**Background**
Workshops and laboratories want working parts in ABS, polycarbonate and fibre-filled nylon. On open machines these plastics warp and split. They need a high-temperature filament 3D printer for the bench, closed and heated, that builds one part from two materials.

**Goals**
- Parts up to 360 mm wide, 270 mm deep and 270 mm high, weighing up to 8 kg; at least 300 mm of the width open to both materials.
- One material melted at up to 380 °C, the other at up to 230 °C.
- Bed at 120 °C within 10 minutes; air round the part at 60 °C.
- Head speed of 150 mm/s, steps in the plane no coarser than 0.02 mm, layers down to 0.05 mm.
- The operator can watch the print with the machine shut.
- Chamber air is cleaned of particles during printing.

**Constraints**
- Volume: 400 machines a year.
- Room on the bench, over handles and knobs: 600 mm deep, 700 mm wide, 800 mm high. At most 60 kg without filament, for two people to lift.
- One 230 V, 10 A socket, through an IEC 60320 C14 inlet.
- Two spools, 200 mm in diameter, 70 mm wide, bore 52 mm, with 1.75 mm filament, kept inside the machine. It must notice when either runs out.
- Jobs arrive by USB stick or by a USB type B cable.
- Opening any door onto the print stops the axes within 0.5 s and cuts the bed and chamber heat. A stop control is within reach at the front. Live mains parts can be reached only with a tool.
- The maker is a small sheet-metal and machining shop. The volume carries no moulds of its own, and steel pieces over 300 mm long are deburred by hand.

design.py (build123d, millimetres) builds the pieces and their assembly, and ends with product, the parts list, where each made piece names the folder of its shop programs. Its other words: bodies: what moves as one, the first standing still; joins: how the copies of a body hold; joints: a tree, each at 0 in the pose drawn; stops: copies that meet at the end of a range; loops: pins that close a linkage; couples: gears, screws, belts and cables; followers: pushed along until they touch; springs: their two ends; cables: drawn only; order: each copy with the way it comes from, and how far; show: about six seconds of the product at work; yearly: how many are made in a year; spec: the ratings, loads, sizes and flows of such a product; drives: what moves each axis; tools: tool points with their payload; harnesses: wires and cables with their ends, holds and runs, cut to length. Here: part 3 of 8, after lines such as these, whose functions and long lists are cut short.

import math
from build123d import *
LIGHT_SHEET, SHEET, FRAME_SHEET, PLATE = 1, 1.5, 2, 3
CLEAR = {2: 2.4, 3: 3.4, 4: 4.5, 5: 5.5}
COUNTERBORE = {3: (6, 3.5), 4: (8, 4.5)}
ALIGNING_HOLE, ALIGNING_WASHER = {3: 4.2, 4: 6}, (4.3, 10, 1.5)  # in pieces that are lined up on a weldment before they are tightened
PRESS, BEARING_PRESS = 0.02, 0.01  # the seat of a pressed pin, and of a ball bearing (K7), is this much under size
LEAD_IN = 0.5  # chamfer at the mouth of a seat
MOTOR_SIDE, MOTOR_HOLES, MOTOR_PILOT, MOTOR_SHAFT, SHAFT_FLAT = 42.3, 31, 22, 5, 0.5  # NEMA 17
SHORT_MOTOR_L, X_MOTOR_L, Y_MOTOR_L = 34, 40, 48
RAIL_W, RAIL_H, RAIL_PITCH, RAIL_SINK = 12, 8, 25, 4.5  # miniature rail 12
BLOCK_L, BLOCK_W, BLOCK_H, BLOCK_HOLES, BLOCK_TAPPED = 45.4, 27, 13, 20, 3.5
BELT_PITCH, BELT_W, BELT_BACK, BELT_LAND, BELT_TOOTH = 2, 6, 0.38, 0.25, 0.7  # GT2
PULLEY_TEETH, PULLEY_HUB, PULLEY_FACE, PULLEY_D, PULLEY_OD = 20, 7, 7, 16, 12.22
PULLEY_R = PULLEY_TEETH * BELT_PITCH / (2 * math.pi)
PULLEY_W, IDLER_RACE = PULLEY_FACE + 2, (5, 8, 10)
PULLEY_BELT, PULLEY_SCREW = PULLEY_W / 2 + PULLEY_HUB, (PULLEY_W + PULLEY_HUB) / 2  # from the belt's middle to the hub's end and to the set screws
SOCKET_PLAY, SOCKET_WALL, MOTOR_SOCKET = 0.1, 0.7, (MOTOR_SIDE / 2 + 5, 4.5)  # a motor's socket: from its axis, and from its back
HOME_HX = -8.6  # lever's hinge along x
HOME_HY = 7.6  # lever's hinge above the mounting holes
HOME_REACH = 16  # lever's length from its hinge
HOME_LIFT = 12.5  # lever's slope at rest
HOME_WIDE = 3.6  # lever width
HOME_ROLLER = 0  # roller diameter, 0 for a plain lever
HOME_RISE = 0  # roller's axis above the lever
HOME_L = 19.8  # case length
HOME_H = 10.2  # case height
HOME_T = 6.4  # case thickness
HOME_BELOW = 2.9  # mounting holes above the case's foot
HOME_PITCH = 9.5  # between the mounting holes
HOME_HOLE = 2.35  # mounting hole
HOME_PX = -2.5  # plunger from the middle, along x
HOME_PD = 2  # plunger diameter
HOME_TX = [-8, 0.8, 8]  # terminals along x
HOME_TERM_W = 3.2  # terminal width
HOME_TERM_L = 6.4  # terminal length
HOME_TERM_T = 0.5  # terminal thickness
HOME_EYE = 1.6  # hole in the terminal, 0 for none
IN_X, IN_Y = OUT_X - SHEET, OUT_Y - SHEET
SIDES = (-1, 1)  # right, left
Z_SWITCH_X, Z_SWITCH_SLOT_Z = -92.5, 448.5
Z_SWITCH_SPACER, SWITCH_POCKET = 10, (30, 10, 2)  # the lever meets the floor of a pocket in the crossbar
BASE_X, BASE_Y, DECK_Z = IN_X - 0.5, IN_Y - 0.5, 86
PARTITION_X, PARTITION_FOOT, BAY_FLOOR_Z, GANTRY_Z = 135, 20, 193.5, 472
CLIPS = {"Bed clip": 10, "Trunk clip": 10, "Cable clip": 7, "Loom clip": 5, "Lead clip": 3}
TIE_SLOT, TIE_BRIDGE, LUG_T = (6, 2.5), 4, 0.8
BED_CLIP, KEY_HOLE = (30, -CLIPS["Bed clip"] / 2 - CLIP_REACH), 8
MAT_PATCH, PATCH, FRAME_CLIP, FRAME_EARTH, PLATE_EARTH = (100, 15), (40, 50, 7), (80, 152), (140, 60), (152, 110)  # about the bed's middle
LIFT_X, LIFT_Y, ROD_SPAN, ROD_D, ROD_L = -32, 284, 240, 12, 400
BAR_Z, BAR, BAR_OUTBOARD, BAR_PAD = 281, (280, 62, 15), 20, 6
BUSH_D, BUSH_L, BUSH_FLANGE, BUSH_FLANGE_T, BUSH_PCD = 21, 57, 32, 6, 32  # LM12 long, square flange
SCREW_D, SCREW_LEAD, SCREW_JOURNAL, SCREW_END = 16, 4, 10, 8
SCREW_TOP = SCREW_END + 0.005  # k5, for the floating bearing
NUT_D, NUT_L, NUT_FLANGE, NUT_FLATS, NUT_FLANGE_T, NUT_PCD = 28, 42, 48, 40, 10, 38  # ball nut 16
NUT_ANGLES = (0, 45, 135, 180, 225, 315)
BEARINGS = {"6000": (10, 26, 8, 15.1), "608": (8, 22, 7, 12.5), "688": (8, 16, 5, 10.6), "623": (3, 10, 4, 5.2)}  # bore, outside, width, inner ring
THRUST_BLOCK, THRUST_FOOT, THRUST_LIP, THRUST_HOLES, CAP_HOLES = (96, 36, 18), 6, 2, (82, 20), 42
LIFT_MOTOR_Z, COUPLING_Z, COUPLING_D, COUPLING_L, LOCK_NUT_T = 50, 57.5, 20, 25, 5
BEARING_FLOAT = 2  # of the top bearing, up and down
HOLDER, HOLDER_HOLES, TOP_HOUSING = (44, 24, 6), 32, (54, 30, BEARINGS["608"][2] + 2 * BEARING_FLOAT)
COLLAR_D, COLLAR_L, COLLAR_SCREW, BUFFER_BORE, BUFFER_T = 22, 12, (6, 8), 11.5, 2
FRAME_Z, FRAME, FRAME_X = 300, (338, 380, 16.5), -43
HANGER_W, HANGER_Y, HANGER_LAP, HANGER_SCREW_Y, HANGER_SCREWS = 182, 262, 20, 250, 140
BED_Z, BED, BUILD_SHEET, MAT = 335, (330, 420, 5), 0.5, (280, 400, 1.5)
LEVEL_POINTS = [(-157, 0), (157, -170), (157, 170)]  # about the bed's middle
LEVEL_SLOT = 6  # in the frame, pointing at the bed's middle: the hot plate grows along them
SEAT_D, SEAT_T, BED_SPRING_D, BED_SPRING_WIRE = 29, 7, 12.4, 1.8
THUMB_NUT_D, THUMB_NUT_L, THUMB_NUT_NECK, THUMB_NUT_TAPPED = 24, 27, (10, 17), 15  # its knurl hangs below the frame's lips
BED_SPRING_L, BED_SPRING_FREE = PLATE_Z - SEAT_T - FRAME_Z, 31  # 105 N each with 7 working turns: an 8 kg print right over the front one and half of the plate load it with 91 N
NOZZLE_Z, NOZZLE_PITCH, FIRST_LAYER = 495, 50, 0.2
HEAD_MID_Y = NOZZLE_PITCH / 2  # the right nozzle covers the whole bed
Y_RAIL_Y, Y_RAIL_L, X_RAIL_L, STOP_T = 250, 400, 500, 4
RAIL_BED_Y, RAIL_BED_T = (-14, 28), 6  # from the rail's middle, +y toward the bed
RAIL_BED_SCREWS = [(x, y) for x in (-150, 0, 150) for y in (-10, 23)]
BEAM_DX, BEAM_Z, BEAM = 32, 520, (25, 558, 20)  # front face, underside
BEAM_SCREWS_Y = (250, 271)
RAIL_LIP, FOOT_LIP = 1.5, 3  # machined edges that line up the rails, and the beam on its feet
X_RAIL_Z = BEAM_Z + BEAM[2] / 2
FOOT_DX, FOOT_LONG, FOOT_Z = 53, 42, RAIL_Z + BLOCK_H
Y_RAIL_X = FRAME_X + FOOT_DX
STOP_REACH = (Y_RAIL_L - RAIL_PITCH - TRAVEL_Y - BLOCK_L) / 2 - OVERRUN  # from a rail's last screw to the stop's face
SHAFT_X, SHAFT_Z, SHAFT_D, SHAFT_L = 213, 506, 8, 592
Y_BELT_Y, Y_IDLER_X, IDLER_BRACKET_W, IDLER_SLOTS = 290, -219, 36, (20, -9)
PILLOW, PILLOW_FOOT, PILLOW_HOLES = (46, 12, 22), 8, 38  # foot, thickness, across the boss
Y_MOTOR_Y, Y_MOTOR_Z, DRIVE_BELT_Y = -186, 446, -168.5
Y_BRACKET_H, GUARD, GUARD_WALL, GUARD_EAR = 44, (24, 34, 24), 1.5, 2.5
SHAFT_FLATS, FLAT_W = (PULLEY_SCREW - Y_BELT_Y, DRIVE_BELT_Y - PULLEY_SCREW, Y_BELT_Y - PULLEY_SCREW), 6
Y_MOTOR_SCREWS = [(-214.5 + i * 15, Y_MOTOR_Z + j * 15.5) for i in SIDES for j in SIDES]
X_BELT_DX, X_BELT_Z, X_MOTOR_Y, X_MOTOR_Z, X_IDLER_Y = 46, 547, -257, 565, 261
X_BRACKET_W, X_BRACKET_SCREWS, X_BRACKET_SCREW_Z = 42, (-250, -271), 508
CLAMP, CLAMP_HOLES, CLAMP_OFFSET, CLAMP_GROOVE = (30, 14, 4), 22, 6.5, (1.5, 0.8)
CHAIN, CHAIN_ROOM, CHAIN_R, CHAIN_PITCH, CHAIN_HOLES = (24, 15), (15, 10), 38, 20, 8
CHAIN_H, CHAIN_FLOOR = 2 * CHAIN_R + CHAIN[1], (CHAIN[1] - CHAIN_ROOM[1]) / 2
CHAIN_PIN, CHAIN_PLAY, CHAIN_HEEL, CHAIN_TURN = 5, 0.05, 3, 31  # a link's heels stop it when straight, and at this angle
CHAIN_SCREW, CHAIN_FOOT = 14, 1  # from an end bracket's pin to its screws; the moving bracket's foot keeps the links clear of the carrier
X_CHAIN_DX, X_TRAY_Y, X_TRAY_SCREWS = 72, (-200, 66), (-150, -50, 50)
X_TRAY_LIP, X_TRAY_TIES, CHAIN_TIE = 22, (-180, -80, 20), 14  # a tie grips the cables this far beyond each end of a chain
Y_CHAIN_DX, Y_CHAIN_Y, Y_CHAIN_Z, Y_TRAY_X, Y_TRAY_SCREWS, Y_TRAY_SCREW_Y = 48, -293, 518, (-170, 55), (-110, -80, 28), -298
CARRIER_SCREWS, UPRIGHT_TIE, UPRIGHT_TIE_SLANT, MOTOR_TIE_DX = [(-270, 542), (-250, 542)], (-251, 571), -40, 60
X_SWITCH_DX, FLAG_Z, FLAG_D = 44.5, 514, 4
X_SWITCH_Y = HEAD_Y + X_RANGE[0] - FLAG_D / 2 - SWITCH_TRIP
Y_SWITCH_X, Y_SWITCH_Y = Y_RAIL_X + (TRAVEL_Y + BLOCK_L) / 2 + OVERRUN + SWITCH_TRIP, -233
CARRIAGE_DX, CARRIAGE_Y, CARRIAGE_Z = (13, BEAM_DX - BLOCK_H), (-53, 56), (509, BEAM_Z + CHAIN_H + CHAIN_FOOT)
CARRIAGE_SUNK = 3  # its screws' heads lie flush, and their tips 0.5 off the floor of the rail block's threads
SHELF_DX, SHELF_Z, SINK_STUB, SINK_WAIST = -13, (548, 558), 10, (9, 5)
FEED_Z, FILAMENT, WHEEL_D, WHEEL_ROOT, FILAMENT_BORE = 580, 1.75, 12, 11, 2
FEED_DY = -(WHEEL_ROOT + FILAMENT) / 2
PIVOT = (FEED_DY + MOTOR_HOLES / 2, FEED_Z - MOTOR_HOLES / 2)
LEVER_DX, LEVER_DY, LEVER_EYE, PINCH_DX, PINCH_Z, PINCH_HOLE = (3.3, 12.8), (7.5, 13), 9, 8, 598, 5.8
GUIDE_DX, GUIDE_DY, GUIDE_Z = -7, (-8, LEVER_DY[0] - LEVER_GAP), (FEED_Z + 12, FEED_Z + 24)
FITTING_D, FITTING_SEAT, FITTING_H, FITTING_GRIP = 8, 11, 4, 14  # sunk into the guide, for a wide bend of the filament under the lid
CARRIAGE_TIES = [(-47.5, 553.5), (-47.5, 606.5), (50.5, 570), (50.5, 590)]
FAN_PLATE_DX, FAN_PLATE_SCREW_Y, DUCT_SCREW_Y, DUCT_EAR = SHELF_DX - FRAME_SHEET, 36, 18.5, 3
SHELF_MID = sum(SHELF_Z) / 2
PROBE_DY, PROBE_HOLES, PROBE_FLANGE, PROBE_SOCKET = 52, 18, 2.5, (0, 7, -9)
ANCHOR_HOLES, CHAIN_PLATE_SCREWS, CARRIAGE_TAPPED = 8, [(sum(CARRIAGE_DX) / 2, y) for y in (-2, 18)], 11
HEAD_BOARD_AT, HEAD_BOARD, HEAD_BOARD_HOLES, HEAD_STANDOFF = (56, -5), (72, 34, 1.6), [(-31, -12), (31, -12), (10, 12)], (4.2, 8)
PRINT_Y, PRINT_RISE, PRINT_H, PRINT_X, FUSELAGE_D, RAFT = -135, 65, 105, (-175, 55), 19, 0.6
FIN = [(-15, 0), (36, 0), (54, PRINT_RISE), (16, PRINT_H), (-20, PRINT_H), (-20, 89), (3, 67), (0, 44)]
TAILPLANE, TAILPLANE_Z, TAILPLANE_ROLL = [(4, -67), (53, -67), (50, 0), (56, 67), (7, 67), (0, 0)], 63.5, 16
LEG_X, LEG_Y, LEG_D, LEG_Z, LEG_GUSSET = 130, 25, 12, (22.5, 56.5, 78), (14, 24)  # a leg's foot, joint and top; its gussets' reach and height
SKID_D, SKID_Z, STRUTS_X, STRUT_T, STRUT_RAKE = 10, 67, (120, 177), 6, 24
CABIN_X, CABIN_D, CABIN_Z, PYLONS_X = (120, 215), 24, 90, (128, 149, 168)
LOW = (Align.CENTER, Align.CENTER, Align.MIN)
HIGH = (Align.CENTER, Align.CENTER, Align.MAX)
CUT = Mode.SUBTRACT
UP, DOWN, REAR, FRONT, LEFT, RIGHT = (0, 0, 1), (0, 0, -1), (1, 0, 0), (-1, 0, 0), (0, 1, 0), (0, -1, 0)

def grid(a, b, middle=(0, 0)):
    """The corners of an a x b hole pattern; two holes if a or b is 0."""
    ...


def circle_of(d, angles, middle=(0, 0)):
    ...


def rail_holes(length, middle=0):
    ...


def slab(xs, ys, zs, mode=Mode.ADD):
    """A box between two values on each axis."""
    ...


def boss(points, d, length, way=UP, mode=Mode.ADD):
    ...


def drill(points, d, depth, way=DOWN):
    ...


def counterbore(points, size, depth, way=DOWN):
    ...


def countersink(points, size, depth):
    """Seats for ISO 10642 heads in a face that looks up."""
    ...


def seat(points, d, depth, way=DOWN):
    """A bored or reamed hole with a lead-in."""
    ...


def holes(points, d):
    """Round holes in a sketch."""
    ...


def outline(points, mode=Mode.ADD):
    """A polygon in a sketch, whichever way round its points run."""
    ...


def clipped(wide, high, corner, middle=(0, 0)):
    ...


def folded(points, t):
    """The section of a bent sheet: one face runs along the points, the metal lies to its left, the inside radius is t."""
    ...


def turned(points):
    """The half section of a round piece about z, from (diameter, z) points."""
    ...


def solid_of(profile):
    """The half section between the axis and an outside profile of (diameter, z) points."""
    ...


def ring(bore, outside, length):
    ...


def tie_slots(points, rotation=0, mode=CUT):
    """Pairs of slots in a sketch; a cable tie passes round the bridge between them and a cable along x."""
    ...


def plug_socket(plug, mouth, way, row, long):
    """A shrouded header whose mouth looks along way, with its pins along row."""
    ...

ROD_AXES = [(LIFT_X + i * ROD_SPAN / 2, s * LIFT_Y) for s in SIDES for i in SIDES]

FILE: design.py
# ======== Motors, bearings and switches


def stepper(length):
    """A size 17 stepper's case; its face lies on z = 0 and its socket looks toward +y."""
    with BuildPart() as case:
        with BuildSketch():
            outline(clipped(MOTOR_SIDE, MOTOR_SIDE, 6))
        extrude(amount=-length)
        with BuildSketch(Plane.XY, Plane.XY.offset(8 - length)):  # end caps
            outline(clipped(MOTOR_SIDE, MOTOR_SIDE, 4))
        extrude(amount=-8)
        Cylinder(MOTOR_PILOT / 2, 2, align=LOW)
        plug_socket("JST PH 6", (0, MOTOR_SOCKET[0], MOTOR_SOCKET[1] - length), LEFT, REAR, 6)
        drill([(0, 0, 2)], MOTOR_SHAFT + 0.1, length - 2)
        drill([(*point, 0) for point in grid(MOTOR_HOLES, MOTOR_HOLES)], 3, 5.5)
    return case.part


def stepper_shaft(length):
    """Its flat looks toward +x."""
    with BuildPart() as shaft:
        boss([(0, 0, 4.1 - SHORT_MOTOR_L)], MOTOR_SHAFT, length + SHORT_MOTOR_L - 4.1)
        chamfer(shaft.edges().group_by(Axis.Z)[-1], 0.3)
        slab((MOTOR_SHAFT / 2 - SHAFT_FLAT, MOTOR_SHAFT), (-3, 3), (4, length), CUT)
    return shaft.part


def motor_slots(rotation):
    """A NEMA 17 face, slotted to tension a belt."""
    SlotOverall(MOTOR_PILOT + 3.5, MOTOR_PILOT + 0.5, rotation=rotation)
    with GridLocations(MOTOR_HOLES, MOTOR_HOLES, 2, 2):
        SlotOverall(CLEAR[3] + 3, CLEAR[3], rotation=rotation)


def make_short_motor():
    return stepper(SHORT_MOTOR_L)


def make_x_motor():
    return stepper(X_MOTOR_L)


def make_y_motor():
    return stepper(Y_MOTOR_L)


def make_motor_shaft():
    return stepper_shaft(24)


def make_lift_motor_shaft():
    return stepper_shaft(20)


def make_inner_ring(number):
    bore, _, wide, inner = BEARINGS[number]
    return ring(bore, inner, wide)


def make_outer_ring(number):
    _, outside, wide, inner = BEARINGS[number]
    return ring(inner + 0.4, outside, wide)


def make_home_case():
    top = HOME_H - HOME_BELOW
    with BuildPart() as case:
        with Locations((0, top - HOME_H / 2, HOME_T / 2)):
            Box(HOME_L, HOME_H, HOME_T)
        chamfer(case.edges().filter_by(Axis.Z), 0.4)
        with Locations((-HOME_PITCH / 2, 0, HOME_T / 2), (HOME_PITCH / 2, 0, HOME_T / 2)):
            Cylinder(HOME_HOLE / 2, HOME_T, mode=Mode.SUBTRACT)
        with Locations((HOME_PX, top - 1.4, HOME_T / 2)):
            Box(HOME_PD + 0.9, 2.8, HOME_PD + 0.1, mode=Mode.SUBTRACT)  # the plunger's guide
        with Locations((HOME_HX, HOME_HY, HOME_T / 2)):
            Cylinder(0.65, HOME_WIDE + 0.2, mode=Mode.SUBTRACT)  # groove for the lever's hinge
        with BuildSketch(Plane.XY.offset(HOME_T - 1.2)):
            with Locations((0, top - HOME_H / 2)):
                Rectangle(HOME_L, HOME_H)
                Rectangle(HOME_L - 0.4, HOME_H - 0.4, mode=Mode.SUBTRACT)
        extrude(amount=0.15, mode=Mode.SUBTRACT)  # joint of case and cover
    return case.part


def make_home_lever():
    under = (HOME_PX - HOME_HX) * math.tan(math.radians(HOME_LIFT)) + HOME_HY  # the lever's height over the plunger
    foot = HOME_H - HOME_BELOW - 1
    with BuildPart() as lever:
        with Locations(Location((HOME_HX, HOME_HY, HOME_T / 2), (0, 0, HOME_LIFT))):
            Cylinder(0.6, HOME_WIDE)  # rolled end, the hinge
            with Locations((HOME_REACH / 2, 0, 0)):
                Box(HOME_REACH, 0.3, HOME_WIDE)
            if HOME_ROLLER:
                with Locations((HOME_REACH, HOME_RISE / 2 + 0.3, HOME_WIDE / 2 - 0.15), (HOME_REACH, HOME_RISE / 2 + 0.3, 0.15 - HOME_WIDE / 2)):
                    Box(2, HOME_RISE + 0.9, 0.3)  # ears
                with Locations((HOME_REACH, HOME_RISE, 0)):
                    Cylinder(HOME_ROLLER / 2, HOME_WIDE - 0.6)
                    Cylinder(0.6, HOME_WIDE + 0.4)
        with Locations(Location((HOME_PX, (under - 0.1 + foot) / 2, HOME_T / 2), (90, 0, 0))):
            Cylinder(HOME_PD / 2, under - 0.1 - foot)  # the plunger, which follows the lever
    return lever.part


def make_home_terminals():
    with BuildPart() as tabs:
        with Locations(*[(x, -HOME_BELOW - HOME_TERM_L / 2, HOME_T / 2) for x in HOME_TX]):
            Box(HOME_TERM_T, HOME_TERM_L, HOME_TERM_W)
        if HOME_EYE:
            with Locations(*[Location((x, -HOME_BELOW - HOME_TERM_L + 2.2, HOME_T / 2), (0, 90, 0)) for x in HOME_TX]):
                Cylinder(HOME_EYE / 2, 2, mode=Mode.SUBTRACT)
    return tabs.part


# ======== Lift

SWITCH_POCKET_AT = (Z_SWITCH_X - LIFT_X, LIFT_Y - IN_Y + Z_SWITCH_SPACER + HOME_T / 2)


def make_crossbar():
    """The origin lies on the screw's axis in its top face; +y is toward the bed."""
    long, wide, thick = BAR
    rods = grid(ROD_SPAN, 0)
    with BuildPart() as bar:
        slab((-long / 2, long / 2), (-BAR_OUTBOARD, wide - BAR_OUTBOARD), (-thick, 0))
        fillet(bar.edges().filter_by(Axis.Z), 2)
        with BuildSketch(), Locations(*rods):
            RectangleRounded(BUSH_FLANGE + 2, BUSH_FLANGE + 2, 3)
        extrude(amount=BAR_PAD)
        seat([(0, 0, 0)], NUT_D, thick)  # ball nut 16, H7
        drill([(*point, 0) for point in circle_of(NUT_PCD, NUT_ANGLES)], 5, thick)
        seat([(*point, BAR_PAD) for point in rods], BUSH_D, thick + BAR_PAD)  # bush LM12, H7
        drill([(*point, BAR_PAD) for rod in rods for point in circle_of(BUSH_PCD, range(45, 360, 90), rod)], 4, 13)
        drill([(*point, 0) for point in grid(HANGER_SCREWS, 0, (0, LIFT_Y - HANGER_SCREW_Y))], 5, thick)
        with BuildSketch(), Locations(SWITCH_POCKET_AT):
            SlotOverall(*SWITCH_POCKET[:2])
        extrude(amount=-SWITCH_POCKET[2], mode=CUT)
    return bar.part


THREAD_Z, TOP_BEARING_Z = DECK_Z + THRUST_BLOCK[2], GANTRY_Z + BEARING_FLOAT
JOURNAL_L = 2 * BEARINGS["6000"][2] + LOCK_NUT_T


def make_ball_screw():
    """Its shoulder on the fixed bearings lies on z = 0."""
    thread = TOP_BEARING_Z - THREAD_Z
    top, end = thread + BEARINGS["608"][2] + 1, -JOURNAL_L - 12
    track = [point for z in range(4, thread - 8, SCREW_LEAD) for point in ((SCREW_D, z), (SCREW_D - 2.4, z + 1.4), (SCREW_D, z + 2.8))]
    with BuildPart() as screw:
        revolve(turned([(0, end), (SCREW_END, end), (SCREW_END, -JOURNAL_L), (SCREW_JOURNAL, -JOURNAL_L), (SCREW_JOURNAL, 0), (SCREW_D - 2, 0), (SCREW_D, 1), *track,
                        (SCREW_D, thread - 2), (SCREW_D - 4, thread), (SCREW_TOP, thread), (SCREW_TOP, top - 1), (SCREW_END - 1, top), (0, top)]), Axis.Z)
        slab((SCREW_END / 2 - SHAFT_FLAT, SCREW_END), (-4, 4), (end, -JOURNAL_L - 1), CUT)
    return screw.part


def make_ball_nut():
    with BuildPart() as nut:
        with BuildSketch():
            Circle(NUT_FLANGE / 2)
            Rectangle(NUT_FLANGE + 2, NUT_FLATS, mode=Mode.INTERSECT)
            holes(circle_of(NUT_PCD, NUT_ANGLES), CLEAR[5])
        extrude(amount=NUT_FLANGE_T)
        Cylinder(NUT_D / 2 - 0.01, NUT_L - NUT_FLANGE_T, align=HIGH)
        Hole(SCREW_D / 2 + 0.1)
    return nut.part


def make_bush():
    with BuildPart() as bush:
        with BuildSketch():
            Rectangle(BUSH_FLANGE, BUSH_FLANGE)
            Circle(21, mode=Mode.INTERSECT)
        extrude(amount=BUSH_FLANGE_T)
        Cylinder(BUSH_D / 2 - 0.01, BUSH_L - BUSH_FLANGE_T, align=HIGH)
        Hole(ROD_D / 2 + 0.02)
        with Locations((0, 0, BUSH_FLANGE_T)), PolarLocations(BUSH_PCD / 2, 4, 45):
            CounterBoreHole(CLEAR[4] / 2, 7.5 / 2, 4.1, BUSH_FLANGE_T)
    return bush.part


def make_rod():
    with BuildPart() as rod:
        Cylinder(ROD_D / 2 - 0.005, ROD_L, align=LOW)
        chamfer(rod.edges().filter_by(GeomType.CIRCLE), 0.8)
    return rod.part


def make_rod_holder():
    with BuildPart() as holder:
        with BuildSketch():
            RectangleRounded(*HOLDER[:2], 6)
            holes(grid(HOLDER_HOLES, 0), ALIGNING_HOLE[4])
        extrude(amount=HOLDER[2])
        for z, way in ((0, UP), (HOLDER[2], DOWN)):
            seat([(0, 0, z)], ROD_D, HOLDER[2], way)
        drill([(0, 0, HOLDER[2] / 2)], 3, HOLDER[1], LEFT)
    return holder.part


def make_stop_collar():  # DIN 705
    with BuildPart() as collar:
        add(ring(ROD_D, COLLAR_D, COLLAR_L))
        drill([(0, 0, COLLAR_L / 2)], COLLAR_SCREW[0], COLLAR_D, LEFT)
    return collar.part


def make_thrust_block():
    """It holds the pair of 6000 bearings that carry the bed."""
    long, wide, high = THRUST_BLOCK
    with BuildPart() as block:
        Box(long, wide, THRUST_FOOT, align=LOW)
        fillet(block.edges().filter_by(Axis.Z), 3)
        Box(CAP_HOLES + 12, wide, high, align=LOW)
        Hole(11)
        seat([(0, 0, high)], BEARINGS["6000"][1], high - THRUST_LIP)
        drill([(*point, THRUST_FOOT) for point in grid(*THRUST_HOLES)], CLEAR[4], THRUST_FOOT)
        drill([(*point, high) for point in grid(CAP_HOLES, 0)], 3, 11)
    return block.part


def make_bearing_cap():
    with BuildPart() as cap:
        with BuildSketch():
            RectangleRounded(CAP_HOLES + 12, THRUST_BLOCK[1], 3)
            Circle(11, mode=CUT)
            holes(grid(CAP_HOLES, 0), CLEAR[3])
        extrude(amount=SHEET)
    return cap.part


def make_top_housing():
    """The 608 bearing floats in its bore."""
    with BuildPart() as housing:
        with BuildSketch():
            RectangleRounded(*TOP_HOUSING[:2], 8)
            holes(grid(CAP_HOLES, 0), ALIGNING_HOLE[4])
        extrude(amount=TOP_HOUSING[2])
        seat([(0, 0, 0)], BEARINGS["608"][1], TOP_HOUSING[2], UP)
    return housing.part


def make_lift_motor_bracket():
    top, half, ear = DECK_Z - SHEET - PLATE - LIFT_MOTOR_Z, 30, THRUST_BLOCK[0] / 2 + 2
    with BuildPart() as bracket:
        extrude(Plane.XZ * folded([(-ear, top), (-half, top), (-half, 0), (half, 0), (half, top), (ear, top)], PLATE), 20.5, both=True)
        drill([(0, 0, PLATE)], MOTOR_PILOT + 0.2, PLATE)  # NEMA 17
        drill([(*point, PLATE) for point in grid(MOTOR_HOLES, MOTOR_HOLES)], CLEAR[3], PLATE)
        drill([(*point, top + PLATE) for point in grid(*THRUST_HOLES)], 4, PLATE)
    return bracket.part


COUPLING_SCREWS = ((MOTOR_SHAFT, 5), (SCREW_END, COUPLING_L - 5))  # bore, height


def make_coupling():
    with BuildPart() as coupling:
        add(ring(MOTOR_SHAFT, COUPLING_D, COUPLING_L))
        drill([(0, 0, COUPLING_L)], SCREW_END, COUPLING_L - 9)
        for k in range(3):  # the slits that let it flex
            slab((-COUPLING_D, COUPLING_D), (-3 * (-1) ** k, COUPLING_D * (-1) ** k), (10 + 2 * k, 10.6 + 2 * k), CUT)
        drill([(0, 0, z) for _, z in COUPLING_SCREWS], 4, COUPLING_D, REAR)
    return coupling.part


def make_lock_nut():
    with BuildPart() as nut:
        with BuildSketch():
            RegularPolygon(7, 6, major_radius=False)
        extrude(amount=LOCK_NUT_T - 1)
        Cylinder(6.8, LOCK_NUT_T, align=LOW)
        Hole(SCREW_JOURNAL / 2)
    return nut.part


# ======== Bed


def make_bed_frame():
    x, y, deep, bend = FRAME[0] / 2, FRAME[1] / 2, FRAME[2], 2 * FRAME_SHEET
    with BuildPart() as frame:
        extrude(Plane.XZ * folded([(x, -deep), (x, 0), (-x, 0), (-x, -deep)], FRAME_SHEET), y - bend, both=True)
        extrude(Plane.YZ * folded([(y, -deep), (y, 0), (-y, 0), (-y, -deep)], FRAME_SHEET), x - bend, both=True)
        with BuildSketch(), GridLocations(140, 165, 2, 2):
            RectangleRounded(105, 120, 12)
        extrude(amount=-FRAME_SHEET, mode=CUT)
        with BuildSketch(), Locations(*[Location((u, v), math.degrees(math.atan2(v, u))) for u, v in LEVEL_POINTS]):
            SlotOverall(LEVEL_SLOT, CLEAR[4])
        extrude(amount=-FRAME_SHEET, mode=CUT)
        drill([(*FRAME_CLIP, 0)], 3, FRAME_SHEET)
        drill([(*FRAME_EARTH, 0)], 4, FRAME_SHEET)
        drill([(*PLATE_EARTH, 0)], KEY_HOLE, FRAME_SHEET)
    return frame.part


def make_bed_hanger():
    """It laps over the frame's edge, which lies at y = 0, and reaches out toward -y."""
    x, reach, deep, bend = HANGER_W / 2, HANGER_Y - FRAME[1] / 2, FRAME[2], 2 * PLATE
    with BuildPart() as hanger:
        extrude(Plane.YZ * folded([(HANGER_LAP, PLATE), (-reach, PLATE), (-reach, -deep)], PLATE), x - bend, both=True)
        extrude(Plane.XZ * folded([(x, -deep), (x, PLATE), (-x, PLATE), (-x, -deep)], PLATE), reach - bend, dir=RIGHT)
        drill([(*point, PLATE) for point in grid(HANGER_SCREWS, 0, (0, FRAME[1] / 2 - HANGER_SCREW_Y))], CLEAR[5], PLATE)
    return hanger.part


def make_build_plate():
    with BuildPart() as plate:
        with BuildSketch():
            RectangleRounded(*BED[:2], 3)
        extrude(amount=BED[2])
        countersink([(*point, BED[2]) for point in LEVEL_POINTS], 4, BED[2])
        drill([(*PLATE_EARTH, BED[2])], 3, BED[2])
    return plate.part


def make_build_sheet():
    with BuildPart() as sheet:
        with BuildSketch():
            RectangleRounded(*BED[:2], 3)
            holes(LEVEL_POINTS, 10)
        extrude(amount=BUILD_SHEET)
    return sheet.part


def make_heater_mat():
    with BuildPart() as mat:
        with BuildSketch():
            RectangleRounded(*MAT[:2], 5)
        extrude(amount=-MAT[2])
        with Locations(MAT_PATCH):  # the patch over cut-out, thermistor and leads
            Box(*PATCH, align=HIGH)
    return mat.part


SEAT = [(7.5, -SEAT_T - 3), (8.5, -SEAT_T - 2.5), (8.5, -SEAT_T), (SEAT_D - 1, -SEAT_T), (SEAT_D, 0.5 - SEAT_T), (SEAT_D, 0)]

def make_spring_seat():
    """It locks the levelling screw to the plate and keeps the heat from the spring."""
    with BuildPart() as seat:
        revolve(solid_of(SEAT), Axis.Z)
        Hole(4 / 2)
    return seat.part


THUMB_NUT = [(THUMB_NUT_NECK[0] - 1, 0), (THUMB_NUT_NECK[0], 0.5), THUMB_NUT_NECK, (THUMB_NUT_D - 2, THUMB_NUT_NECK[1]), (THUMB_NUT_D, THUMB_NUT_NECK[1] + 1)]
THUMB_NUT_END = [(THUMB_NUT_D - 2, THUMB_NUT_L), (THUMB_NUT_D, THUMB_NUT_L - 1)]


def make_levelling_nut():
    """Its neck bears on z = 0; the head has a straight knurl."""
    with BuildPart() as nut:
        revolve(solid_of(THUMB_NUT + THUMB_NUT_END[::-1]), Axis.Z)
        drill([(0, 0, 0)], 4, THUMB_NUT_TAPPED, UP)
    return nut.part


def make_bed_spring():
    return ring(BED_SPRING_D - 2 * BED_SPRING_WIRE, BED_SPRING_D, BED_SPRING_L)


def make_sample_print():
    """A model aircraft that stands on its lower fin; the origin lies on the bed under its tail."""
    long, r, (foot, joint, top) = PRINT_X[1] - PRINT_X[0], FUSELAGE_D / 2, LEG_Z
    leg, rake = (LEG_X, -LEG_Y), (CABIN_Z - PRINT_RISE) * math.tan(math.radians(STRUT_RAKE))
    with BuildPart() as model:
        with BuildSketch(Plane.XZ) as body, Locations((0, PRINT_RISE)):  # fuselage
            outline([(3, 0), (long, 0), (long, r), (58, r), (3, 0.8)])
            fillet(body.vertices().group_by(Axis.Y)[-1].sort_by(Axis.X)[-1], r - 1)
        revolve(axis=Axis((0, 0, PRINT_RISE), REAR))
        with BuildSketch(Plane.XZ) as fin:
            outline(FIN)
            fillet(fin.vertices().sort_by_distance(FIN[-2])[0], 8)
        extrude(amount=1, both=True)
        with BuildSketch(Plane(Location((0, 0, TAILPLANE_Z), (TAILPLANE_ROLL, 0, 0)))):
            outline(TAILPLANE)
        extrude(amount=0.8, both=True)
        with BuildSketch(Plane.XZ), Locations((sum(CABIN_X) / 2, CABIN_Z)):  # cabin
            SlotOverall(CABIN_X[1] - CABIN_X[0], CABIN_D)
            Rectangle(long, CABIN_D, align=(Align.CENTER, Align.MAX), mode=CUT)
        revolve(axis=Axis((0, 0, CABIN_Z), REAR))
        with BuildSketch(Plane.XY.offset(PRINT_RISE)), Locations(*[(x, 0) for x in PYLONS_X]):
            SlotOverall(13, 4)
        extrude(amount=CABIN_Z - PRINT_RISE)
        with BuildSketch(Plane.XZ), Locations(*[(x, PRINT_RISE) for x in STRUTS_X]):  # two raked struts
            outline([(-STRUT_T / 2, 0), (STRUT_T / 2, 0), (rake + STRUT_T / 2, CABIN_Z - PRINT_RISE), (rake - STRUT_T / 2, CABIN_Z - PRINT_RISE)])
        extrude(amount=LEG_Y + LEG_D / 2 + 0.5)
        boss([(*leg, foot)], LEG_D, joint - foot)
        boss([(*leg, joint)], LEG_D - 1, CABIN_Z - joint)
        with BuildSketch(Plane.XZ.offset(LEG_Y)), Locations((LEG_X, joint)):
            outline([(s * u, v) for s in SIDES for u, v in [(LEG_GUSSET[0], 0), (LEG_D / 2 - 1, -LEG_GUSSET[1])][::s]])
        extrude(amount=1, both=True)
        boss([(*leg, SKID_Z)], SKID_D, STRUTS_X[1] - LEG_X, REAR)
        slab((-20, long), (-45, 25), (0, RAFT))  # its raft
    return model.part


def make_print_support():
    """The second nozzle's break-away wall under the fuselage."""
    with BuildPart() as wall:
        with BuildSketch(Plane.XZ):
            top, end = PRINT_RISE - FUSELAGE_D / 2 - FIRST_LAYER, PRINT_X[1] - PRINT_X[0] - 5
            outline([(37, RAFT), (end, RAFT), (end, top), (52, top)])
        extrude(amount=3, both=True)
    return wall.part


# ======== Gantry


def rail_section(play=0):
    w, waist, h = RAIL_W / 2 + play, RAIL_W / 2 - 1 + play, RAIL_H
    half = [(w, -play), (w, 0.45 * h), (waist, 0.58 * h), (waist, 0.68 * h), (w, 0.8 * h), (w, h + play)]
    with BuildSketch(Plane.YZ) as section:
        outline(half + [(-y, z) for y, z in half[::-1]])
    return section.sketch


def make_rail(length):
    with BuildPart() as rail:
        extrude(rail_section(), length / 2, both=True)
        with Locations(*[(x, 0, RAIL_H) for x in rail_holes(length)]):
            CounterBoreHole(3.5 / 2, 6 / 2, RAIL_SINK)
    return rail.part


def make_rail_block():
    with BuildPart() as block:
        slab((-16.2, 16.2), (-BLOCK_W / 2, BLOCK_W / 2), (3, BLOCK_H))
        slab((-BLOCK_L / 2, BLOCK_L / 2), (0.4 - BLOCK_W / 2, BLOCK_W / 2 - 0.4), (3, BLOCK_H - 0.5))
        extrude(rail_section(0.15), BLOCK_L, both=True, mode=CUT)
        drill([(*point, BLOCK_H) for point in grid(BLOCK_HOLES, BLOCK_HOLES)], 3, 4)
    return block.part


def make_rail_bed():
    """A milled seat and edge for a Y rail, which stands on z = 0. It is screwed flat on the gantry plate; the right one carries the home switch."""
    ends = (-Y_RAIL_L / 2, Y_RAIL_L / 2)
    with BuildPart() as bed:
        slab(ends, RAIL_BED_Y, (-RAIL_BED_T, 0))
        slab(ends, (RAIL_W / 2, RAIL_BED_Y[1]), (0, RAIL_LIP))
        for points, d in (([(x, 0) for x in rail_holes(Y_RAIL_L)], 3), (RAIL_BED_SCREWS, ALIGNING_HOLE[3]), (grid(0, HOME_PITCH, (Y_SWITCH_X - Y_RAIL_X, Y_SWITCH_Y + Y_RAIL_Y)), 2)):
            drill([(*point, RAIL_LIP) for point in points], d, RAIL_BED_T + RAIL_LIP)
    return bed.part


def rail_stop_blank():
    with BuildPart() as blank:
        slab((-8, STOP_REACH), (-RAIL_W / 2, RAIL_W / 2), (0, STOP_T))
        fillet(blank.edges().filter_by(Axis.Z), 1)
    return blank.part


def make_rail_stop():
    """It lies on the rail under its last screw; the block meets its +x end."""
    with BuildPart() as stop:
        add(rail_stop_blank())
        countersink([(0, 0, STOP_T)], 3, STOP_T)
    return stop.part


def toothed_wheel(flange):
    with BuildSketch() as groove:
        outline([(0.3, 0.65), (-0.75, 0.56), (-0.75, -0.56), (0.3, -0.65)])
        fillet(groove.vertices().sort_by(Axis.X)[:2], 0.5)
    with BuildPart() as wheel:
        with BuildSketch():
            Circle(PULLEY_OD / 2)
            with PolarLocations(PULLEY_OD / 2, PULLEY_TEETH):
                add(groove.sketch, mode=CUT)
        extrude(amount=PULLEY_FACE / 2, both=True)
        boss([(0, 0, PULLEY_FACE / 2), (0, 0, -PULLEY_W / 2)], flange, 1)
    return wheel.part


def make_pulley(bore):
    """The hub's end lies on z = 0."""
    teeth = toothed_wheel(PULLEY_D)
    with BuildPart() as pulley:
        Cylinder(PULLEY_D / 2, PULLEY_HUB, align=LOW)
        with Locations((0, 0, PULLEY_BELT)):
            add(teeth)
        Hole(bore / 2)
        for way in (REAR, LEFT):
            drill([(0, 0, PULLEY_HUB / 2)], 3.06, PULLEY_D, way)
    return pulley.part


def make_idler():
    with BuildPart() as idler:
        add(toothed_wheel(18))
        Hole(IDLER_RACE[1] / 2 + 0.1)
    return idler.part


def make_belt(centres):
    """It runs round two pulleys on the x axis, the first at the origin."""
    half = centres + math.pi * PULLEY_R

    def point(along, depth):
        back, along = divmod(along, half)
        turn = max(along - centres, 0) / PULLEY_R
        x, y = min(along, centres) + (PULLEY_R - depth) * math.sin(turn), (PULLEY_R - depth) * math.cos(turn)
        return (centres - x, -y) if back else (x, y)

    tooth = [(-0.62, BELT_LAND), (-0.3, BELT_LAND + BELT_TOOTH), (0.3, BELT_LAND + BELT_TOOTH), (0.62, BELT_LAND)]
    teeth = [point(k * BELT_PITCH + u, depth) for k in range(round(2 * half / BELT_PITCH)) for u, depth in tooth]
    with BuildSketch() as loop:
        SlotCenterPoint((centres / 2, 0), (0, 0), 2 * (PULLEY_R + BELT_BACK))
    with BuildPart() as belt:
        extrude(Pos(0, 0, -BELT_W / 2) * Face(loop.wire(), [Wire.make_polygon(teeth)]), BELT_W, dir=UP, clean=False)
    return belt.part


CLAMP_LAND = BELT_BACK + BELT_LAND
CLAMP_GROOVES = [(x, CLAMP_OFFSET - BELT_W / 2) for x in range(-CLAMP[0] // 2, CLAMP[0] // 2 + 1, BELT_PITCH)]  # their closed ends


def belt_clamp_blank():
    long, wide, high = CLAMP
    with BuildPart() as blank:
        slab((-long / 2, long / 2), (-4, wide - 4), (0, high))
        fillet(blank.edges().filter_by(Axis.Z).group_by(Axis.Y)[0], 2)
        slab((-long, long), (CLAMP_OFFSET - BELT_W / 2 - 1, wide), (0, CLAMP_LAND), CUT)
        drill([(*point, high) for point in grid(CLAMP_HOLES, 0)], CLEAR[3], high)
    return blank.part


def make_belt_clamp():
    """It seats on z = 0 beside the belt; its round grooves take the GT2 teeth."""
    wide, (across, deep) = CLAMP[1], CLAMP_GROOVE
    with BuildPart() as cutter:
        with BuildSketch(), Locations((0, wide / 2)):
            SlotCenterToCenter(wide, across, rotation=90)
        extrude(amount=across / 2 - CLAMP_LAND - deep)
        boss([(0, 0, 0)], across, wide, LEFT)
        Sphere(across / 2)
    with BuildPart() as clamp:
        add(belt_clamp_blank())
        with Locations(*[(*point, CLAMP_LAND + deep - across / 2) for point in CLAMP_GROOVES]):
            add(cutter.part, mode=CUT)
    return clamp.part


def make_cross_shaft():
    """Stock linear shafting, 8 h6 as sold. It lies along y, with a flat on top for each pulley; the outer pulleys and their shims locate it."""
    with BuildPart() as shaft:
        boss([(0, -SHAFT_L / 2, 0)], SHAFT_D, SHAFT_L, LEFT)
        chamfer(shaft.edges().filter_by(GeomType.CIRCLE), LEAD_IN)
        for y in SHAFT_FLATS:
            slab((-SHAFT_D, SHAFT_D), (y - FLAT_W / 2, y + FLAT_W / 2), (SHAFT_D / 2 - SHAFT_FLAT, SHAFT_D), CUT)
    return shaft.part


def make_pillow_block():
    """Its bearing, a 688, lies flush with y = 0."""
    (wide, thick, across), axis = PILLOW, SHAFT_Z - GANTRY_Z
    with BuildPart() as block:
        with BuildSketch(Plane.XZ) as profile:
            Rectangle(wide, PILLOW_FOOT, align=(Align.CENTER, Align.MIN))
            Rectangle(across, axis, align=(Align.CENTER, Align.MIN))
            fillet(profile.vertices().group_by(Axis.Y)[1].sort_by(Axis.X)[1:3], 3.5)
            with Locations((0, axis)):
                Circle(across / 2)
        extrude(amount=thick)
        seat([(0, 0, axis)], BEARINGS["688"][1] - BEARING_PRESS, BEARINGS["688"][2], RIGHT)
        drill([(0, 0, axis)], 13, thick, RIGHT)
        drill([(*point, PILLOW_FOOT) for point in grid(PILLOW_HOLES, 0, (0, -thick / 2))], CLEAR[4], PILLOW_FOOT)
    return block.part


def make_y_motor_bracket():
    """The origin lies in the middle of the motor's face."""
    wall = IN_X - SHAFT_X
    with BuildPart() as bracket:
        extrude(folded([(wall, -52), (wall, PLATE), (-22, PLATE)], PLATE), Y_BRACKET_H / 2, both=True)
        with BuildSketch(Plane.XZ):
            motor_slots(90)
        extrude(amount=-PLATE, mode=CUT)
        drill([(wall, y - Y_MOTOR_Y, z - Y_MOTOR_Z) for y, z in Y_MOTOR_SCREWS], 4, PLATE, FRONT)
        drill([(x, 0, 0) for x, _ in grid(MOTOR_HOLES, 0)], 3, PLATE, LEFT)
    return bracket.part


def make_pulley_guard():
    """It keeps fingers in the spool bay from the Y motor's pulley, whose axis is z; the belt leaves toward +y, through the gantry plate."""
    wide, high, deep = GUARD
    top = Y_BRACKET_H / 2
    with BuildPart() as guard:
        with BuildSketch():
            SlotOverall(MOTOR_HOLES + 9, 9)
            holes(grid(MOTOR_HOLES, 0), CLEAR[3])
        extrude(amount=GUARD_EAR)
        for t, mode in ((0, Mode.ADD), (GUARD_WALL, CUT)):
            with BuildSketch() as section, Locations((0, top)):
                Rectangle(wide - 2 * t, high - t, align=(Align.CENTER, Align.MAX))
                fillet(section.vertices().group_by(Axis.Y)[0], 8 - t)
            extrude(amount=deep - t, mode=mode)
    return guard.part


def make_idler_bracket():
    """The origin lies on the gantry plate under the idler; its slots tension the belt."""
    back, axis = IDLER_RACE[2] / 2 + PLATE, SHAFT_Z - GANTRY_Z
    with BuildPart() as bracket:
        extrude(Plane.YZ * folded([(-18, 0), (back, 0), (back, axis + 10)], PLATE), IDLER_BRACKET_W / 2, both=True)
        with BuildSketch(), Locations(*grid(IDLER_SLOTS[0], 0, (0, IDLER_SLOTS[1]))):
            SlotOverall(9, CLEAR[4])
        extrude(amount=PLATE, mode=CUT)
        drill([(0, back, axis)], 5, PLATE, RIGHT)
    return bracket.part


CLAMP_Z = SHAFT_Z - PULLEY_R - BELT_BACK
FOOT_GRIP, FOOT_TAPPED = 5, 12
FOOT_BRACKET_HOLES = [(FOOT_LONG / 2, y + Y_RAIL_Y, X_BRACKET_SCREW_Z - FOOT_Z) for y in X_BRACKET_SCREWS]


def make_left_foot():
    """It stands on the rail block and carries the beam against its lip; its wing takes the belt."""
    high, half = BEAM_Z - FOOT_Z, FOOT_LONG / 2
    top, wing = high + FOOT_LIP, Y_BELT_Y - Y_RAIL_Y + 4
    with BuildPart() as foot:
        slab((-half, half), (-14, wing), (0, top))
        fillet(foot.edges().filter_by(Axis.Z), 2)
        slab((-half, half), (BEAM[1] / 2 - Y_RAIL_Y, wing), (CLAMP_Z - FOOT_Z, top), CUT)
        slab((-half, BEAM_DX + BEAM[0] - FOOT_DX), (-wing, wing), (high, top), CUT)
        with Locations((0, 0, top)), GridLocations(BLOCK_HOLES, BLOCK_HOLES, 2, 2):
            CounterBoreHole(CLEAR[3] / 2, COUNTERBORE[3][0] / 2, top - FOOT_GRIP)
        drill([(X_BELT_DX - FOOT_DX, y - Y_RAIL_Y, high) for y in BEAM_SCREWS_Y], 4, 14)
        drill([(*point, 0) for point in grid(CLAMP_HOLES, 0, (0, Y_BELT_Y - Y_RAIL_Y - CLAMP_OFFSET))], 3, high, UP)
    return foot.part


def make_right_foot():
    mirrored = mirror(make_left_foot(), Plane.XZ)
    with BuildPart() as foot:
        add(mirrored)
        drill(FOOT_BRACKET_HOLES, 4, FOOT_TAPPED, FRONT)
    return foot.part


def make_beam():
    """The origin lies in the middle of its lower front edge."""
    wide, long, high = BEAM
    belt, middle = X_BELT_DX - BEAM_DX, X_SWITCH_DX - BEAM_DX
    with BuildPart() as beam:
        slab((0, wide), (-long / 2, long / 2), (0, high))
        slab((-RAIL_LIP, 0), (-long / 2, long / 2), (0, (high - RAIL_W) / 2))
        drill([(0, y, high / 2) for y in rail_holes(X_RAIL_L, HEAD_MID_Y)], 3, 8, REAR)
        counterbore([(belt, s * y, high) for s in SIDES for y in BEAM_SCREWS_Y], 4, high)
        drill([(belt, X_IDLER_Y, high)], 5, high)
        drill([(middle, y, 0) for y in X_TRAY_SCREWS], 3, 8, UP)
        drill([(*point, 0) for point in grid(HOME_PITCH, 0, (middle, X_SWITCH_Y))], 2, 7, UP)
    return beam.part


X_BRACKET_DX = FOOT_DX + FOOT_LONG / 2 + PLATE


def make_x_motor_bracket():
    """The origin lies in the middle of the motor's face."""
    back = X_BRACKET_DX - X_BELT_DX
    with BuildPart() as bracket:
        extrude(Plane.XZ * folded([(back, X_BRACKET_SCREW_Z - 8 - X_MOTOR_Z), (back, 0), (-22, 0)], PLATE), X_BRACKET_W / 2, both=True)
        with BuildSketch():
            motor_slots(90)
        extrude(amount=-PLATE, mode=CUT)
        drill([(back, y - X_MOTOR_Y, X_BRACKET_SCREW_Z - X_MOTOR_Z) for y in X_BRACKET_SCREWS], CLEAR[4], PLATE, FRONT)
        drill([(back, y - X_MOTOR_Y, z - X_MOTOR_Z) for y, z in CARRIER_SCREWS], 3, PLATE, FRONT)
    return bracket.part


CHEEK_IN, CHEEK_OUT, CHEEK_R = CHAIN_ROOM[0] / 2, CHAIN[0] / 2, CHAIN[1] / 2
CHEEK_MID = (CHEEK_IN + CHEEK_OUT) / 2


def chain_eyes(long):
    """The outer cheeks of a drag chain, from their eyes on the z axis toward +x."""
    with BuildSketch() as cheek:
        Circle(CHEEK_R)
        Rectangle(long, CHAIN[1], align=(Align.MIN, Align.CENTER))
        Rectangle(CHEEK_R, CHAIN_HEEL, align=(Align.MAX, Align.MAX))
        Rectangle(CHEEK_R, CHAIN_HEEL, rotation=-CHAIN_TURN, align=(Align.MAX, Align.MIN))
        Circle(CHAIN_PIN / 2 + CHAIN_PLAY, mode=CUT)
    for s in SIDES:
        extrude(Plane.XY.offset(s * CHEEK_OUT) * cheek.sketch, s * (CHEEK_MID + CHAIN_PLAY - CHEEK_OUT))
        slab((CHEEK_R + CHAIN_PLAY, long), (-CHEEK_R, CHEEK_R), (s * CHEEK_IN, s * CHEEK_OUT))


def chain_pins(x, long):
    """The inner cheeks, from their pins at x toward -x."""
    for s in SIDES:
        slab((x - long, x), (-CHEEK_R, CHEEK_R), (s * CHEEK_IN, s * (CHEEK_MID - CHAIN_PLAY)))
        slab((x - long, x - CHEEK_R - CHAIN_PLAY), (-CHEEK_R, CHEEK_R), (s * CHEEK_IN, s * CHEEK_OUT))
        for d, to in ((CHAIN[1], CHEEK_MID - CHAIN_PLAY), (CHAIN_PIN, CHEEK_OUT)):
            boss([(x, 0, s * CHEEK_IN)], d, to - CHEEK_IN, (0, 0, s))


def chain_floor(s, foot):
    """An end bracket's floor on one side of its pin. Cables tied to its tongue lie level with the pins."""
    sole, floor = -CHEEK_R - foot, CHAIN_FLOOR - CHEEK_R
    slab((s * (CHEEK_R + CHAIN_PLAY), s * CHAIN_PITCH), (sole, floor), (-CHEEK_OUT, CHEEK_OUT))
    slab((s * CHAIN_PITCH, s * (CHAIN_PITCH + CHAIN_TIE + TIE_SLOT[0] / 2)), (sole, -CLIPS["Trunk clip"] / 2), (-TIE_BRIDGE / 2, TIE_BRIDGE / 2))
    drill([(s * CHAIN_SCREW, floor, z) for z, _ in grid(CHAIN_HOLES, 0)], CLEAR[3], floor - sole, RIGHT)


def make_chain_link():
    """The chain runs along x and bends toward +y."""
    with BuildPart() as link:
        chain_eyes(CHAIN_PITCH / 2)
        chain_pins(CHAIN_PITCH, CHAIN_PITCH / 2)
        for s in SIDES:  # cross bars
            slab((CHEEK_R + CHAIN_PLAY, CHAIN_PITCH - CHAIN_PIN), (s * CHEEK_R, s * (CHEEK_R - CHAIN_FLOOR)), (-CHEEK_IN, CHEEK_IN))
    return link.part


def make_chain_fixed_end():
    with BuildPart() as bracket:
        chain_pins(0, CHAIN_PITCH)
        chain_floor(-1, 0)
    return bracket.part


def make_chain_moving_end():
    with BuildPart() as bracket:
        chain_eyes(CHAIN_PITCH)
        chain_floor(1, CHAIN_FOOT)
    return bracket.part


def chain_lie(links, end):
    """The x, y and heading of each link, between the fixed pin at the origin and the moving pin at x = end in the upper run."""
    def track(along):
        turn = min(max(along - bend, 0) / CHAIN_R, math.pi)
        return bend + CHAIN_R * math.sin(turn) + (along - bend - turn * CHAIN_R) * math.cos(turn), CHAIN_R * (1 - math.cos(turn))

    bend = (links * CHAIN_PITCH + end - math.pi * CHAIN_R) / 2
    for _ in range(4):  # the links are chords of the bend, so it lies a little further out
        along, pins = 0, [(0, 0)]
        for _ in range(links):
            for _ in range(4):
                along += CHAIN_PITCH - math.dist(track(along), pins[-1])
            pins.append(track(along))
        bend += (end - pins[-1][0]) / 2
    return [(x, y, math.degrees(math.atan2(v - y, u - x))) for (x, y), (u, v) in zip(pins, pins[1:])]


X_CHAIN_SCREWS = grid(CHAIN_HOLES, 0, (X_CHAIN_DX, HEAD_MID_Y + CHAIN_SCREW))
Y_CHAIN_SCREWS = grid(0, CHAIN_HOLES, (FRAME_X + Y_CHAIN_DX + CHAIN_SCREW, Y_CHAIN_Y))


def make_x_chain_tray():
    """It carries the chain; the cables come back along its lip."""
    lip = X_CHAIN_DX + CHAIN[0] / 2 + 2 * SHEET + 0.5
    with BuildPart() as tray:
        extrude(Plane.XZ.offset(-X_TRAY_Y[0]) * folded([(BEAM_DX + 2, -SHEET), (lip, -SHEET), (lip, X_TRAY_LIP)], SHEET), X_TRAY_Y[1] - X_TRAY_Y[0], dir=LEFT)
        drill([(X_SWITCH_DX, y, 0) for y in X_TRAY_SCREWS], CLEAR[3], SHEET)
        drill([(*point, 0) for point in grid(HOME_PITCH, 0, (X_SWITCH_DX, X_SWITCH_Y))], CLEAR[2], SHEET)
        drill([(*point, 0) for point in X_CHAIN_SCREWS], 3, SHEET)
        with BuildSketch():
            tie_slots([(X_CHAIN_DX, HEAD_MID_Y + CHAIN_PITCH + CHAIN_TIE)], 90, Mode.ADD)
        with BuildSketch(Plane.YZ.offset(lip)):
            tie_slots([(y, X_TRAY_LIP / 2 + 1) for y in X_TRAY_TIES], 0, Mode.ADD)
        extrude(amount=-SHEET, mode=CUT)
    return tray.part


def make_y_chain_tray():
    """A channel round the right belt; the origin lies on the gantry plate under the chain's middle line."""
    high, screws = Y_CHAIN_Z - GANTRY_Z, [(x, Y_TRAY_SCREW_Y - Y_CHAIN_Y) for x in Y_TRAY_SCREWS]
    with BuildPart() as tray:
        extrude(Plane.YZ.offset(Y_TRAY_X[0]) * folded([(13, high), (-15, high), (-15, 0), (5, 0)], SHEET), Y_TRAY_X[1] - Y_TRAY_X[0], dir=REAR)
        for x, long in ((ROD_AXES[0][0], HOLDER[0]), (LIFT_X, TOP_HOUSING[0])):
            slab((x - long / 2 - 4, x + long / 2 + 4), (-15, 5), (0, 3 * SHEET), CUT)
        drill([(*point, SHEET) for point in screws], CLEAR[3], SHEET)
        drill([(*point, high) for point in screws], 7, SHEET)  # for the key
        drill([(x, y - Y_CHAIN_Y, high) for x, y in Y_CHAIN_SCREWS], 3, SHEET)
        with BuildSketch(Plane.XY.offset(high)):
            tie_slots([(FRAME_X + Y_CHAIN_DX + CHAIN_PITCH + CHAIN_TIE, 0)], 0, Mode.ADD)
        extrude(amount=-SHEET, mode=CUT)
    return tray.part


CARRIER_Z = Y_CHAIN_Z + CHAIN_H + CHAIN_FOOT


def make_y_chain_carrier():
    reach = Y_CHAIN_DX - X_BRACKET_DX
    tie = reach + CHAIN_PITCH + CHAIN_TIE
    with BuildPart() as carrier:
        extrude(Plane.XZ.offset(-15) * folded([(SHEET, CARRIER_SCREWS[0][1] - 8 - CARRIER_Z), (SHEET, SHEET), (reach, SHEET)], SHEET), 36, dir=LEFT)
        slab((reach, reach + CHAIN_PITCH), (0, 15), (0, SHEET))
        slab((reach, tie + 7), (-CHAIN[0] / 2, CHAIN[0] / 2), (0, SHEET))
        with BuildSketch():
            tie_slots([(tie, 0), (MOTOR_TIE_DX - X_BRACKET_DX, X_MOTOR_Y - Y_CHAIN_Y)], 0, Mode.ADD)
        with BuildSketch(Plane.YZ):
            tie_slots([(UPRIGHT_TIE[0] - Y_CHAIN_Y, UPRIGHT_TIE[1] - CARRIER_Z)], UPRIGHT_TIE_SLANT, Mode.ADD)
        extrude(amount=SHEET, mode=CUT)
        drill([(*point, SHEET) for point in grid(0, CHAIN_HOLES, (reach + CHAIN_SCREW, 0))], 3, SHEET)
        drill([(SHEET, y - Y_CHAIN_Y, z - CARRIER_Z) for y, z in CARRIER_SCREWS], CLEAR[3], SHEET, FRONT)
    return carrier.part


# ======== Head

NOZZLES = [s * NOZZLE_PITCH / 2 for s in SIDES]
FEED_SCREWS = [point for y in NOZZLES for point in grid(MOTOR_HOLES, MOTOR_HOLES, (y + FEED_DY, FEED_Z)) if point != (y + PIVOT[0], PIVOT[1])]
PROBE_SCREWS = grid(PROBE_HOLES, 0, (0, PROBE_DY))
ANCHOR_Z, CLAMP_DX, ANCHOR_GRIP = X_BELT_Z + CLAMP_OFFSET, X_BELT_DX - PULLEY_R - BELT_BACK, 10


def make_carriage():
    """The origin lies between the filaments, level with the feed wheels."""
    (front, back), top = CARRIAGE_DX, CARRIAGE_Z[1]
    with BuildPart() as carriage, Locations((0, 0, -FEED_Z)):
        slab(CARRIAGE_DX, CARRIAGE_Y, (SHELF_Z[0], top))
        slab(CARRIAGE_DX, (-16, 16), CARRIAGE_Z)
        tail, waist, shoulders = carriage.edges().filter_by(Axis.X).group_by(Axis.Z)
        fillet(waist.sort_by(Axis.Y)[1:3], 8)
        fillet(tail + shoulders, 2)
        slab((SHELF_DX, front), (-42, CARRIAGE_Y[1]), SHELF_Z)
        for y in NOZZLES:
            slab((GUIDE_DX, front), (y + GUIDE_DY[0], y + GUIDE_DY[1]), GUIDE_Z)  # the inlet guide
            seat([(0, y, GUIDE_Z[1])], FITTING_D, FITTING_SEAT)
            drill([(0, y, GUIDE_Z[1])], FILAMENT_BORE, GUIDE_Z[1] - GUIDE_Z[0])
            drill([(PINCH_DX, y + GUIDE_DY[1], PINCH_Z)], 3, GUIDE_DY[1] - GUIDE_DY[0], RIGHT)
            seat([(0, y, SHELF_Z[0])], SINK_STUB, SHELF_Z[1] - SHELF_Z[0], UP)
            drill([(SHELF_DX, y, SHELF_MID)], 4, -SHELF_DX, REAR)
            drill([(front, y + FEED_DY, FEED_Z)], MOTOR_PILOT + 0.2, back - front, REAR)  # NEMA 17
            drill([(front, y + PIVOT[0], PIVOT[1])], CLEAR[3], back - front, REAR)
        counterbore([(front, *point) for point in FEED_SCREWS], 3, back - front, REAR)
        for d, deep in ((CLEAR[3], back - front), (COUNTERBORE[3][0], CARRIAGE_SUNK)):
            drill([(front, *point) for point in grid(BLOCK_HOLES, BLOCK_HOLES, (0, X_RAIL_Z))], d, deep, REAR)
        drill([(front, *point) for point in CARRIAGE_TIES], CLEAR[3], back - front, REAR)
        drill([(SHELF_DX, s * y, SHELF_MID) for s in SIDES for y in (FAN_PLATE_SCREW_Y, DUCT_SCREW_Y)], 3, 8, REAR)
        drill([(*point, SHELF_Z[1]) for point in PROBE_SCREWS], 3, SHELF_Z[1] - SHELF_Z[0])
        drill([(back, *point) for point in grid(ANCHOR_HOLES, 0, (0, ANCHOR_Z))], 3, CARRIAGE_TAPPED, FRONT)
        seat([(back, 0, FLAG_Z)], FLAG_D - PRESS, back - front, FRONT)
        drill([(*point, top) for point in CHAIN_PLATE_SCREWS], 3, CARRIAGE_TAPPED)
    return carriage.part


def make_belt_anchor():
    long = CLAMP_DX - CARRIAGE_DX[1]
    with BuildPart() as anchor:
        slab((0, long), (-CLAMP[0] / 2, CLAMP[0] / 2), (-CLAMP_OFFSET - BELT_W / 2, 4))
        fillet(anchor.edges().filter_by(Axis.X), 1)
        drill([(long, *point) for point in grid(ANCHOR_HOLES, 0)], CLEAR[3], long, FRONT)
        drill([(long, *point) for point in grid(ANCHOR_HOLES, 0)], COUNTERBORE[3][0], long - ANCHOR_GRIP, FRONT)
        drill([(long, *point) for point in grid(CLAMP_HOLES, 0)], 3, 9, FRONT)
    return anchor.part


HEAD_STANDOFFS = [(HEAD_BOARD_AT[0] + x, HEAD_BOARD_AT[1] + y) for x, y in HEAD_BOARD_HOLES]
